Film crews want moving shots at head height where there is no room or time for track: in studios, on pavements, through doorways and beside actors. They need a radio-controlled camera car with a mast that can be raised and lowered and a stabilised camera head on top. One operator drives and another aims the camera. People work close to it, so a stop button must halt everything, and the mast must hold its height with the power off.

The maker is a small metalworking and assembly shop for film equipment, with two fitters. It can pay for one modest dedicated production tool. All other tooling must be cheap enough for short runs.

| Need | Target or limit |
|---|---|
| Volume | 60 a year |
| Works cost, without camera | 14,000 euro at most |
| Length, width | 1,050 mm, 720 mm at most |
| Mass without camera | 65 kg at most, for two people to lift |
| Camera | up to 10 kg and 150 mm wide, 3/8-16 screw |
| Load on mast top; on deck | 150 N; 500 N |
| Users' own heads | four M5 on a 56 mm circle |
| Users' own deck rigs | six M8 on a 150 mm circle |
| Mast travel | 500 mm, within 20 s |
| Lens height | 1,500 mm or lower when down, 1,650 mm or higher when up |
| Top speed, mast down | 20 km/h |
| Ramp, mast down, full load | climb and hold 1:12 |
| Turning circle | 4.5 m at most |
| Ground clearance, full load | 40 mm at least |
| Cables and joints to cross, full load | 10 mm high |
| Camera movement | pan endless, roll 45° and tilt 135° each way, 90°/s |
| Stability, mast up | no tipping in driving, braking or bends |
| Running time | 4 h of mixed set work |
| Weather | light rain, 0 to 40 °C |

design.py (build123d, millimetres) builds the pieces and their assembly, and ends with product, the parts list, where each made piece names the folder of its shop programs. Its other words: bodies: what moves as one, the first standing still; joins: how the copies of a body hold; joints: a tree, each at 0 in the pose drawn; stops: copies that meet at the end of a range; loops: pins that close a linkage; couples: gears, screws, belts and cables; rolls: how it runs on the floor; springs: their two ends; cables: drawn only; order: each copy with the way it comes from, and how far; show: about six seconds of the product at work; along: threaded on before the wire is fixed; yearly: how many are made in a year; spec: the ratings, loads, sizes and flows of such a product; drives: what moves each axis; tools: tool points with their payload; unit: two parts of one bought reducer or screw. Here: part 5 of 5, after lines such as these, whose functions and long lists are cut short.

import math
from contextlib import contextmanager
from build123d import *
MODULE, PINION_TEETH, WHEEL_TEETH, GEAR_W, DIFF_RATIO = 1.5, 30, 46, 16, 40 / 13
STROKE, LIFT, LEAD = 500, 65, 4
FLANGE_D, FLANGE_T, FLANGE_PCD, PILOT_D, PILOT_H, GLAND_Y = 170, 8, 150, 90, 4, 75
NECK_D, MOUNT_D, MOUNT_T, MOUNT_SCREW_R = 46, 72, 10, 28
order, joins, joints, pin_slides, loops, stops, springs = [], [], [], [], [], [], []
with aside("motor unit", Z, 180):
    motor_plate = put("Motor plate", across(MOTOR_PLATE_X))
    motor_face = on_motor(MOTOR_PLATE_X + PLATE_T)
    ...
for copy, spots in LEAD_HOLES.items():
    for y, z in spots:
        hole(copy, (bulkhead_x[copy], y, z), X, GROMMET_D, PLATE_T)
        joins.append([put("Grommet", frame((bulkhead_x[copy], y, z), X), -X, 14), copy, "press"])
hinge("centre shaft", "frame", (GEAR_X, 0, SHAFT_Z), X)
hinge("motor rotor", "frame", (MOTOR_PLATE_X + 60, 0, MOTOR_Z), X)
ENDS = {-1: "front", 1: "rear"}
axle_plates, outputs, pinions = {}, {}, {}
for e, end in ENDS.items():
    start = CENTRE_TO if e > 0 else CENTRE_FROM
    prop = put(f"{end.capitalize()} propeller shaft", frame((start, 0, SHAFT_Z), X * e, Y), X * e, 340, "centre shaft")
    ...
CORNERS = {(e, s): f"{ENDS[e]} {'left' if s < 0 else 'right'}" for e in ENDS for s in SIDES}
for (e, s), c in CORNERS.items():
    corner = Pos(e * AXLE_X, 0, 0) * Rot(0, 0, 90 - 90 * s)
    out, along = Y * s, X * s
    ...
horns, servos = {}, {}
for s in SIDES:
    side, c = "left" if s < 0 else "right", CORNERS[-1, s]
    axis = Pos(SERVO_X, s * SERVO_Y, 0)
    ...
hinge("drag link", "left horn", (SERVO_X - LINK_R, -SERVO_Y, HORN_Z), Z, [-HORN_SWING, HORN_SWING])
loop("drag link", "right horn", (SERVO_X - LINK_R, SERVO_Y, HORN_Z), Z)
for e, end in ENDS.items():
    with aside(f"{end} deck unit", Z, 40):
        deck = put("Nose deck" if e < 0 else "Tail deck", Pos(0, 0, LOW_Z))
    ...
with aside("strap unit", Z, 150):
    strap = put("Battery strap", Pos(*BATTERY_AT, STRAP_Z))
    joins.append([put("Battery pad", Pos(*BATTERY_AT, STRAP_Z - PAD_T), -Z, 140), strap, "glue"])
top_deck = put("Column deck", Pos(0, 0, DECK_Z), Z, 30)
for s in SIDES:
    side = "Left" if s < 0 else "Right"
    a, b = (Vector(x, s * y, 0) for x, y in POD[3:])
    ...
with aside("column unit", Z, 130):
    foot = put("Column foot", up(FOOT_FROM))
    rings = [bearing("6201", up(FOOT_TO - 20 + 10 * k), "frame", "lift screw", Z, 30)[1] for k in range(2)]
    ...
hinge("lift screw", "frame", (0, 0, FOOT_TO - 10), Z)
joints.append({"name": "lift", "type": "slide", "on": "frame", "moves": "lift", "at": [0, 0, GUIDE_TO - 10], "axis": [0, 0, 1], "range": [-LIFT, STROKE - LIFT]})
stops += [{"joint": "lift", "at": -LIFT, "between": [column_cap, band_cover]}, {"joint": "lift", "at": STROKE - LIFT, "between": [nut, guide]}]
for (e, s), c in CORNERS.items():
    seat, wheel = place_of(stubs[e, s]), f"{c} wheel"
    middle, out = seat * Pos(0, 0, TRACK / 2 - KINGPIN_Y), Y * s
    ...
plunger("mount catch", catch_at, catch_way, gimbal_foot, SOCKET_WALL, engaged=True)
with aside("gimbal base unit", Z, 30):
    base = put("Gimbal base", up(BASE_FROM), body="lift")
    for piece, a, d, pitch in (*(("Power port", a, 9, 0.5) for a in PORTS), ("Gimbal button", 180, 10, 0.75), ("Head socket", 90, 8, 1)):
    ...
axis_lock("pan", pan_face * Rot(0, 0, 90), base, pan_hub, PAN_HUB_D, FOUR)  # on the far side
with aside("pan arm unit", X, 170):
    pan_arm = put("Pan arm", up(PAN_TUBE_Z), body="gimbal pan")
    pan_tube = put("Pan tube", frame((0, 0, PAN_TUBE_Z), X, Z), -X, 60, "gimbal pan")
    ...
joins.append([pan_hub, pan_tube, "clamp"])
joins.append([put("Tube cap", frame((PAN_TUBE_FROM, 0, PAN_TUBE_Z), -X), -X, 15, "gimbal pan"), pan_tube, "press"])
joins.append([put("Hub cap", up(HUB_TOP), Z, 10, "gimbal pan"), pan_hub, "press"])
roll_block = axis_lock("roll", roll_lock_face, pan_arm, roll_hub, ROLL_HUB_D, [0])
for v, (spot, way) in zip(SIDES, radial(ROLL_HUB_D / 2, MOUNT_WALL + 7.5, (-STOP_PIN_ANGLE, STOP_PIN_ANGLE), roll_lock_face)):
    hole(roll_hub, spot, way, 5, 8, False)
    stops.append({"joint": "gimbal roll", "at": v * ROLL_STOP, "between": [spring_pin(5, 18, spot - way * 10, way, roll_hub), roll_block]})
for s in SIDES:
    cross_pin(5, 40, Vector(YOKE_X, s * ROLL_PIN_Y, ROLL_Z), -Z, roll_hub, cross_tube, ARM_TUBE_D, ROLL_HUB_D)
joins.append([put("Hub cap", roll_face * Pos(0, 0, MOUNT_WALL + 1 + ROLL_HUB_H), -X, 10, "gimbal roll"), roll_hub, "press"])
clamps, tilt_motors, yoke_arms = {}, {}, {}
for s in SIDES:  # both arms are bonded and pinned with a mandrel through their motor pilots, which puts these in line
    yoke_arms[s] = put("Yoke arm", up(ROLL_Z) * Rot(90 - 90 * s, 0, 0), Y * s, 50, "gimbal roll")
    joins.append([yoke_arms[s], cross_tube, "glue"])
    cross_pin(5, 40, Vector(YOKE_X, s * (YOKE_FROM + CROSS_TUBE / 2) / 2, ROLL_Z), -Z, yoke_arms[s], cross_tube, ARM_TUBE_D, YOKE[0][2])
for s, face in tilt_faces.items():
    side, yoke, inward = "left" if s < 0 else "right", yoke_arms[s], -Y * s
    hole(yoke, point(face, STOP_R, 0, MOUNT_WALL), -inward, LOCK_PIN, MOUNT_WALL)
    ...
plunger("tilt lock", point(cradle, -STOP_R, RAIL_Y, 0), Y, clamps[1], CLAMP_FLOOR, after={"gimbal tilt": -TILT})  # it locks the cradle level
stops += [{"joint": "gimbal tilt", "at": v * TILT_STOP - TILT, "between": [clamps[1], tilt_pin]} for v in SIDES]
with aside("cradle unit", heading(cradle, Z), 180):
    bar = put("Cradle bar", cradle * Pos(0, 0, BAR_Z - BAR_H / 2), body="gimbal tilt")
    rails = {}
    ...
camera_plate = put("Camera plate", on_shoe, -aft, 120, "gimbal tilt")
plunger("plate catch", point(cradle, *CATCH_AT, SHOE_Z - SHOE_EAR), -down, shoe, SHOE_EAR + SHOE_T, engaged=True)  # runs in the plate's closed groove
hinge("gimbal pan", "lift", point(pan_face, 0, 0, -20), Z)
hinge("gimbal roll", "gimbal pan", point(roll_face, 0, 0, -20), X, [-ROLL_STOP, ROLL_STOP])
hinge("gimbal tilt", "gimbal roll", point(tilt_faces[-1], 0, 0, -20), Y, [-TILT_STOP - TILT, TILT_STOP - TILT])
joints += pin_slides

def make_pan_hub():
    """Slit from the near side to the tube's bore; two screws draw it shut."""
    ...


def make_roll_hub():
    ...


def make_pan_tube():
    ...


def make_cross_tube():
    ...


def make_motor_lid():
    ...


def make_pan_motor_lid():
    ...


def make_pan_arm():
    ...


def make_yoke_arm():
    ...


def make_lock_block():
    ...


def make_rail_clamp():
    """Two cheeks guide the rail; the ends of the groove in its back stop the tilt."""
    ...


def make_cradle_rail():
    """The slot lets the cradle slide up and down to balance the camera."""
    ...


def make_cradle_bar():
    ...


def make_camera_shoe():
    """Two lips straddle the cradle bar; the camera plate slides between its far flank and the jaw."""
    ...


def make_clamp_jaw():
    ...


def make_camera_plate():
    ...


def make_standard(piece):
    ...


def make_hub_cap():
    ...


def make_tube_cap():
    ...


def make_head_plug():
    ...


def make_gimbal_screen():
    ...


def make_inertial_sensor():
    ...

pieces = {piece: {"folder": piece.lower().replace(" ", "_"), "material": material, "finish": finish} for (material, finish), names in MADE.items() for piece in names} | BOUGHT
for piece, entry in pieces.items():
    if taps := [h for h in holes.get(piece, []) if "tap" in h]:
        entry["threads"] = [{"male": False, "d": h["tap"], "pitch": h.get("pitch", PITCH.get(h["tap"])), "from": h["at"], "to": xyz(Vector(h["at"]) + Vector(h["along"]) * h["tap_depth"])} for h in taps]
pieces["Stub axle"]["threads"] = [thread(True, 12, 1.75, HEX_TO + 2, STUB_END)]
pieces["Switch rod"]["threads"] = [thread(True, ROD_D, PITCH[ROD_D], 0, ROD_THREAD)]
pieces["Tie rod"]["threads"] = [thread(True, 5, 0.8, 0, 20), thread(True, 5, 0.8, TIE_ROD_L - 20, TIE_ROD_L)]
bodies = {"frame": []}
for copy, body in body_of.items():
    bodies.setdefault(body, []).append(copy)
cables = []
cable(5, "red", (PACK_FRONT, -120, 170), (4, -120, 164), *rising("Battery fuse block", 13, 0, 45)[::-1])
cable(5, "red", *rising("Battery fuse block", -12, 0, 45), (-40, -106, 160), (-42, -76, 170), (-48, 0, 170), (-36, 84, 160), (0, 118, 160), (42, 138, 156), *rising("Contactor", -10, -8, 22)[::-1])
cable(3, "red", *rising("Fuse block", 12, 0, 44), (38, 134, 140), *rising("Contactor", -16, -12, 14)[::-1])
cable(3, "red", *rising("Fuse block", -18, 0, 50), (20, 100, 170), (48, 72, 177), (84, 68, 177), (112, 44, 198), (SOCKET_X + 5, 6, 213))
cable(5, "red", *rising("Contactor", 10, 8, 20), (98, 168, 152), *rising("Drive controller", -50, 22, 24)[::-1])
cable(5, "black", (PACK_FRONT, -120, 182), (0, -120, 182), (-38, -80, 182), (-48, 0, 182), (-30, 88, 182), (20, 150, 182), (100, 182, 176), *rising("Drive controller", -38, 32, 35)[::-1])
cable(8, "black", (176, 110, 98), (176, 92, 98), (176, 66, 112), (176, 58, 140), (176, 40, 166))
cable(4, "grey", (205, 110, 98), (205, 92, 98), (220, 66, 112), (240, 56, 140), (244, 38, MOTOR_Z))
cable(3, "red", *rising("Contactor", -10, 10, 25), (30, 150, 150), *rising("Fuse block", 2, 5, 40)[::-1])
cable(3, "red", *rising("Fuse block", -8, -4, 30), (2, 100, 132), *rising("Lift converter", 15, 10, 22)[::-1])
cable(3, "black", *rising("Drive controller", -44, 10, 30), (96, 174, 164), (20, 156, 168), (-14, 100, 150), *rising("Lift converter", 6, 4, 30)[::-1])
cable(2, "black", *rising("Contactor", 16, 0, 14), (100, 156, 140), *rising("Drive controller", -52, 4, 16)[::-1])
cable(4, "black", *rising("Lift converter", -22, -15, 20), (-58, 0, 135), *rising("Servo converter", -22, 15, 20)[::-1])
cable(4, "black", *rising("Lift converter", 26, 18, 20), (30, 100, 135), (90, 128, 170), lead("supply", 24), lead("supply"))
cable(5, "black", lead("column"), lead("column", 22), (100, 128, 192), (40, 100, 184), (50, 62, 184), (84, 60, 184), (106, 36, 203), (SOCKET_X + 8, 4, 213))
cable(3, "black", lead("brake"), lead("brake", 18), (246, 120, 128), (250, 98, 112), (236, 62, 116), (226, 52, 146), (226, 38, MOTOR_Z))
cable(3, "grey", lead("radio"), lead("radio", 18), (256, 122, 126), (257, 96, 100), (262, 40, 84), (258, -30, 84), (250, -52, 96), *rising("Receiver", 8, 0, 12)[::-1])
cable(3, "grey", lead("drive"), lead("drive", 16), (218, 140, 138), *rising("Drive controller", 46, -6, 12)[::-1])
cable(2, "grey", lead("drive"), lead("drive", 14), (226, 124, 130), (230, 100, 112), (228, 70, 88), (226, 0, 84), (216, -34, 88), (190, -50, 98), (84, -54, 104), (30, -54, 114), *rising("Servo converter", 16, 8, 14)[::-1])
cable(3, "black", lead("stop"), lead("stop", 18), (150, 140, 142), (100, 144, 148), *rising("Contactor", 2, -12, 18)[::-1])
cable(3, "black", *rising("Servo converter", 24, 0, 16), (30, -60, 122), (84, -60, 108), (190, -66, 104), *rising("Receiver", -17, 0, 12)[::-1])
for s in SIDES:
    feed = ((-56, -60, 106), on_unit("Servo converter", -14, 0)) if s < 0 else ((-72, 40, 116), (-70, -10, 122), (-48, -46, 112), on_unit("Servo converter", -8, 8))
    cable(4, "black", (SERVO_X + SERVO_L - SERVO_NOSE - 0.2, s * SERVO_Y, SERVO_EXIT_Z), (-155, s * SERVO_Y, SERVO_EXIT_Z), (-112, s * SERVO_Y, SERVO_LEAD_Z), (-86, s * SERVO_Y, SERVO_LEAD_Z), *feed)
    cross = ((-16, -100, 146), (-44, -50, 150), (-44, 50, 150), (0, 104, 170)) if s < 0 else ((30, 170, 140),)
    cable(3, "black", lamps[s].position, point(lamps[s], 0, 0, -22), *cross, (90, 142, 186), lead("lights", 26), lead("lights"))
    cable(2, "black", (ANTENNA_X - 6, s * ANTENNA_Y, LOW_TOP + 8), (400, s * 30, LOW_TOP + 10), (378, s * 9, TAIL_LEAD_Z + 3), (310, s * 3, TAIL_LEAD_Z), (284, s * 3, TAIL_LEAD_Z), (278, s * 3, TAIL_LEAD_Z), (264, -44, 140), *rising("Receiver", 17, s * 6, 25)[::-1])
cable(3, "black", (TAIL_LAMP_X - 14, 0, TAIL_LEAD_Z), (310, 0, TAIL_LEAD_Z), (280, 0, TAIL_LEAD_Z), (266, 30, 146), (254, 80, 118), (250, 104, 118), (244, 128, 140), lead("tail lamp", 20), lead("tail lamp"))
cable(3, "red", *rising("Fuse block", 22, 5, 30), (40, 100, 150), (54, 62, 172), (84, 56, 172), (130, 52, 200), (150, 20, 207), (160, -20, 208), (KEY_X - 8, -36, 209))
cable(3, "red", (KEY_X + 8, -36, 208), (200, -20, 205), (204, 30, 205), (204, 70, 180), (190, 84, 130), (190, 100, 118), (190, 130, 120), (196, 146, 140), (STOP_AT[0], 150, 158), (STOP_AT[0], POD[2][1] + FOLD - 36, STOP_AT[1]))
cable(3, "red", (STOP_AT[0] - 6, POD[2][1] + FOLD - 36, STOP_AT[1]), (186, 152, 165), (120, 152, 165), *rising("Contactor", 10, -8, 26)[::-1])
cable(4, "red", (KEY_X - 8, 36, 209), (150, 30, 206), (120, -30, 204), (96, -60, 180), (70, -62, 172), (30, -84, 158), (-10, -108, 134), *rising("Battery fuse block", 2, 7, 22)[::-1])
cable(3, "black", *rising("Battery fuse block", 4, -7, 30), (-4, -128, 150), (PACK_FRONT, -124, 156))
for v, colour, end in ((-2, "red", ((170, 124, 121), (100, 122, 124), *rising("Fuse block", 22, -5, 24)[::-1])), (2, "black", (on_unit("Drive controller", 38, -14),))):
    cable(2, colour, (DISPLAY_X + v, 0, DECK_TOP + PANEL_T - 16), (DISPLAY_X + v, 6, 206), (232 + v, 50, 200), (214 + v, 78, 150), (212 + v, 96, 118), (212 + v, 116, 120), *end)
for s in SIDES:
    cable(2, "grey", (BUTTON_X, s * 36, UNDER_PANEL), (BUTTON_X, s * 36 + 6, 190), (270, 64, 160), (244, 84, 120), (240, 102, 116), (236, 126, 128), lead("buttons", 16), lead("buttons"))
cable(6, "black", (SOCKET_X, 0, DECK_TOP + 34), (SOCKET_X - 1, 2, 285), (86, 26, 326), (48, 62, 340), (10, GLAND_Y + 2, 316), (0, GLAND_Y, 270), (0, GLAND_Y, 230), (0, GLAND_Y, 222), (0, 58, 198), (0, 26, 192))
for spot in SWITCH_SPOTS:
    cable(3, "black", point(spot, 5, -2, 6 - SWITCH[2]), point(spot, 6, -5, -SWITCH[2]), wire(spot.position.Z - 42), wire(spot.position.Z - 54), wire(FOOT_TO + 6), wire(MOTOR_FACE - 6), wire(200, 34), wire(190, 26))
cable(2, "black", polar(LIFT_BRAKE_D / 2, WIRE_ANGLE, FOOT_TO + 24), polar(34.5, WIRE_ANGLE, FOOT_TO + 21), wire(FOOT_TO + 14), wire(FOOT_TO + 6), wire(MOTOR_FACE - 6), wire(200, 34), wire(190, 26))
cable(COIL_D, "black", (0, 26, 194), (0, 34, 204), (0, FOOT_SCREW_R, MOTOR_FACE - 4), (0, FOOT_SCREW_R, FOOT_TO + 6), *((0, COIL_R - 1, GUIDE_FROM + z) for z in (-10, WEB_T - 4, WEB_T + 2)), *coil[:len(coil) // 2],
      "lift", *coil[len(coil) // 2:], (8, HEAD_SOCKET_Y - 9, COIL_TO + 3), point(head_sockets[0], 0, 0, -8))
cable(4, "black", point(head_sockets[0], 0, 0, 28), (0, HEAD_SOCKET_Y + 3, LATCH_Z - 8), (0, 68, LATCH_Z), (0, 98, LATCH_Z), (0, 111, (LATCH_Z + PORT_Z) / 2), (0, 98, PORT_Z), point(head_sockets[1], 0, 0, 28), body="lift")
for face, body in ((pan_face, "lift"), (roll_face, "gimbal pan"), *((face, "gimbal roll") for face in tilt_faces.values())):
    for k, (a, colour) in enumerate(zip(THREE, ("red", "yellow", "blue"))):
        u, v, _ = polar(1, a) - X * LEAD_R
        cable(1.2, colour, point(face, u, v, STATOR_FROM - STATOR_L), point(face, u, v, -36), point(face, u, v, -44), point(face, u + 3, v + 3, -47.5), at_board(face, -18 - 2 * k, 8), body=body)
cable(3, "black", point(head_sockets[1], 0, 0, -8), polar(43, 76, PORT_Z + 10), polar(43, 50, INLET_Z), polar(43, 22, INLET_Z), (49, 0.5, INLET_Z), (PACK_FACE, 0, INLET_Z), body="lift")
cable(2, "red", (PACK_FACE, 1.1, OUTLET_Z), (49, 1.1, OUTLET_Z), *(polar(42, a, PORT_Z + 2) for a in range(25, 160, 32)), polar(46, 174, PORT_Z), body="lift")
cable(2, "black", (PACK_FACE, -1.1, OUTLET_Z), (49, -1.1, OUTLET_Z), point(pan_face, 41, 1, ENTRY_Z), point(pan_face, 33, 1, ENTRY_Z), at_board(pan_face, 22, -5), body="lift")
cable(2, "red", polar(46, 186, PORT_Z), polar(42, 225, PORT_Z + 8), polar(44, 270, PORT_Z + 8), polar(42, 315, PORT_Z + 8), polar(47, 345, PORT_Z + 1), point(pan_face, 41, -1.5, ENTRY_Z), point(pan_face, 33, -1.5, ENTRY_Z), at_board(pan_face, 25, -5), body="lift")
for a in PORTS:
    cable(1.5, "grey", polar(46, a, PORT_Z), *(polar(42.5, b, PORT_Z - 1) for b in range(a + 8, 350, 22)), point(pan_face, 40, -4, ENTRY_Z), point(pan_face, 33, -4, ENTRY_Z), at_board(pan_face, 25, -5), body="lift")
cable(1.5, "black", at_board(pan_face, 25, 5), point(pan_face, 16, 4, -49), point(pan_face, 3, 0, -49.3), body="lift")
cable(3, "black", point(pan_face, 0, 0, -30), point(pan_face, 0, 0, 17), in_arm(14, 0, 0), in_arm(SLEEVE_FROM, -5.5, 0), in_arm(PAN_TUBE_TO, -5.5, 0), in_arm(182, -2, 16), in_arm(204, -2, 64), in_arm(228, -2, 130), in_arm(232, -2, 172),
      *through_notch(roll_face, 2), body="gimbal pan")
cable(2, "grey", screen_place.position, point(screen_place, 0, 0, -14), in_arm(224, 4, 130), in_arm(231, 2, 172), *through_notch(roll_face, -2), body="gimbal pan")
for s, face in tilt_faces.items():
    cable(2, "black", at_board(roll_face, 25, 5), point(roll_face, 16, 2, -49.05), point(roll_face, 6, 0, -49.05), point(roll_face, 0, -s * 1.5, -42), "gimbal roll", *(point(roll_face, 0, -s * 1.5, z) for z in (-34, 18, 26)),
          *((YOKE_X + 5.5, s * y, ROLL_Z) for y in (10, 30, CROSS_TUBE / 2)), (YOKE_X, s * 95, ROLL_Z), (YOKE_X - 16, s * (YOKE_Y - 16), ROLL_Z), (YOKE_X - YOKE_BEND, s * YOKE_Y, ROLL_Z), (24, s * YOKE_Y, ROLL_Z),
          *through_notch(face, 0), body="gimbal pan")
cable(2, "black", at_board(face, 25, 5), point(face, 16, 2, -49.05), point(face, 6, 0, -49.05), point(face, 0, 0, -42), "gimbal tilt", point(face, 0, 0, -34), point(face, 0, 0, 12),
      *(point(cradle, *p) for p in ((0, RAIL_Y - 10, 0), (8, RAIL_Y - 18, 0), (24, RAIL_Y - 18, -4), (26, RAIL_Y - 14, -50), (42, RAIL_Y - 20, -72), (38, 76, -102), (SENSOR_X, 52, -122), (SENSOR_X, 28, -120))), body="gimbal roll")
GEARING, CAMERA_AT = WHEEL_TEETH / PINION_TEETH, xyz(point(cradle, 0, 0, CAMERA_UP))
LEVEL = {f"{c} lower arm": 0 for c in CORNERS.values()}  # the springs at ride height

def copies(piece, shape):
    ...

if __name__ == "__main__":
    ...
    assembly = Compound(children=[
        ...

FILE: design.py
        *copies("Pan motor lid", make_pan_motor_lid()),  # Pan motor lid
        *copies("Sunk screw M3x16", make_standard("Sunk screw M3x16")),  # Sunk screw M3x16
        *copies("Sunk screw M4x10", make_standard("Sunk screw M4x10")),  # Sunk screw M4x10
        *copies("Head plug", make_head_plug()),  # Head plug
        *copies("Pan hub", make_pan_hub()),  # Pan hub
        *copies("Cap screw M4x16", make_standard("Cap screw M4x16")),  # Cap screw M4x16
        *copies("Lock block", make_lock_block()),  # Lock block
        *copies("Pan arm", make_pan_arm()),  # Pan arm
        *copies("Pan tube", make_pan_tube()),  # Pan tube
        *copies("Spring pin 5x32", make_standard("Spring pin 5x32")),  # Spring pin 5x32
        *copies("Gimbal screen", make_gimbal_screen()),  # Gimbal screen
        *copies("Motor lid", make_motor_lid()),  # Motor lid
        *copies("Dog screw M6x16", make_standard("Dog screw M6x16")),  # Dog screw M6x16
        *copies("Sunk screw M5x30", make_standard("Sunk screw M5x30")),  # Sunk screw M5x30
        *copies("Tube cap", make_tube_cap()),  # Tube cap
        *copies("Hub cap", make_hub_cap()),  # Hub cap
        *copies("Roll hub", make_roll_hub()),  # Roll hub
        *copies("Spring pin 5x18", make_standard("Spring pin 5x18")),  # Spring pin 5x18
        *copies("Cross tube", make_cross_tube()),  # Cross tube
        *copies("Yoke arm", make_yoke_arm()),  # Yoke arm
        *copies("Spring pin 5x40", make_standard("Spring pin 5x40")),  # Spring pin 5x40
        *copies("Spring pin 4x10", make_standard("Spring pin 4x10")),  # Spring pin 4x10
        *copies("Rail clamp", make_rail_clamp()),  # Rail clamp
        *copies("Cradle bar", make_cradle_bar()),  # Cradle bar
        *copies("Cradle rail", make_cradle_rail()),  # Cradle rail
        *copies("Sunk screw M5x25", make_standard("Sunk screw M5x25")),  # Sunk screw M5x25
        *copies("Camera shoe", make_camera_shoe()),  # Camera shoe
        *copies("Knob M5x12", make_standard("Knob M5x12")),  # Knob M5x12
        *copies("Inertial sensor", make_inertial_sensor()),  # Inertial sensor
        *copies("Clamp jaw", make_clamp_jaw()),  # Clamp jaw
        *copies("Spring pin 3x14", make_standard("Spring pin 3x14")),  # Spring pin 3x14
        *copies("Thumb wheel M5x20", make_standard("Thumb wheel M5x20")),  # Thumb wheel M5x20
        *copies("Camera plate", make_camera_plate()),  # Camera plate
    ])

product = {
    "name": "Radio-controlled camera car with lift column and gimbal",
    "yearly": 60,
    "pieces": pieces, "bodies": bodies, "joins": joins, "joints": joints, "stops": stops, "loops": loops, "springs": springs, "cables": cables, "order": order,
    "couples": [
        {"follows": "motor rotor", "drive": "centre shaft", "ratio": -GEARING, "between": [pinion, spur]},
        *({"follows": f"{end} axle", "drive": "centre shaft", "ratio": 1 / DIFF_RATIO, "between": [outputs[e], pinions[e]], "unit": True} for e, end in ENDS.items()),
        {"follows": "lift screw", "drive": "lift", "ratio": -360 / LEAD, "between": [lead_screw, nut], "unit": True},
    ],
    "rolls": {"along": [-1, 0, 0], "wheels": [[f"{c} wheel", f"Tyre-{k + 1}"] for k, c in enumerate(CORNERS.values())], "driven_by": "rear left wheel"},  # all four are driven
    "drives": [
        {"joint": "centre shaft", "by": [motor, "Drive motor rotor-1"], "rated": 3.7, "peak": 4.4, "speed": 11700, "brake": True},  # 20 km/h; the peak is at the controller's 20 A
        *({"joint": f"{side} horn", "by": list(servos[s]), "rated": 2.7, "peak": 5.4, "speed": 300} for s, side in ((-1, "left"), (1, "right"))),
        {"joint": "lift", "by": [lift_motor, "Lift motor shaft-1"], "rated": 330, "peak": 580, "speed": 30, "brake": True},
        {"joint": "gimbal pan", "by": [pan_stator, pan_rotor], "rated": 0.8, "peak": 1.4, "speed": 90},
        {"joint": "gimbal roll", "by": [roll_stator, roll_rotor], "rated": 0.8, "peak": 1.4, "speed": 90},
        {"joint": "gimbal tilt", "by": tilt_motors[-1], "rated": 1.6, "peak": 2.8, "speed": 90},  # both tilt motors together; only the left one is named
    ],
    "tools": [{"on": camera_plate, "at": CAMERA_AT, "payload_kg": 10}],
    "show": [
        {"move": {**LEVEL, "centre shaft": -720 * DIFF_RATIO, "left horn": 0, "lift": 200, "gimbal pan": 25}, "seconds": 1.5},
        {"move": {**LEVEL, "left horn": 30, "lift": STROKE - LIFT, "gimbal pan": 70, "gimbal tilt": -30}, "seconds": 1.2},
        {"move": {**LEVEL, "left horn": -30, "gimbal pan": -70, "gimbal roll": 25, "gimbal tilt": 20}, "seconds": 1.4},
        {"move": {**LEVEL, "left horn": 0, "lift": 200, "gimbal pan": -25, "gimbal roll": 0}, "seconds": 1},
        {"move": {**LEVEL, "centre shaft": 0, "left horn": 0, "lift": 0, "gimbal pan": 0, "gimbal tilt": 0}, "seconds": 1.5},
    ],
    "spec": {"grams": 54000, "size": [None, 638, None], "volts": 48, "watts": 800, "mates": [[flange, f"PCD {FLANGE_PCD}"], [mount, f"PCD {2 * MOUNT_SCREW_R}"]],
             "loads": [{"on": camera_plate, "newtons": 100, "at": CAMERA_AT}, {"on": mount, "newtons": 150}, {"on": top_deck, "newtons": 500}]},
}
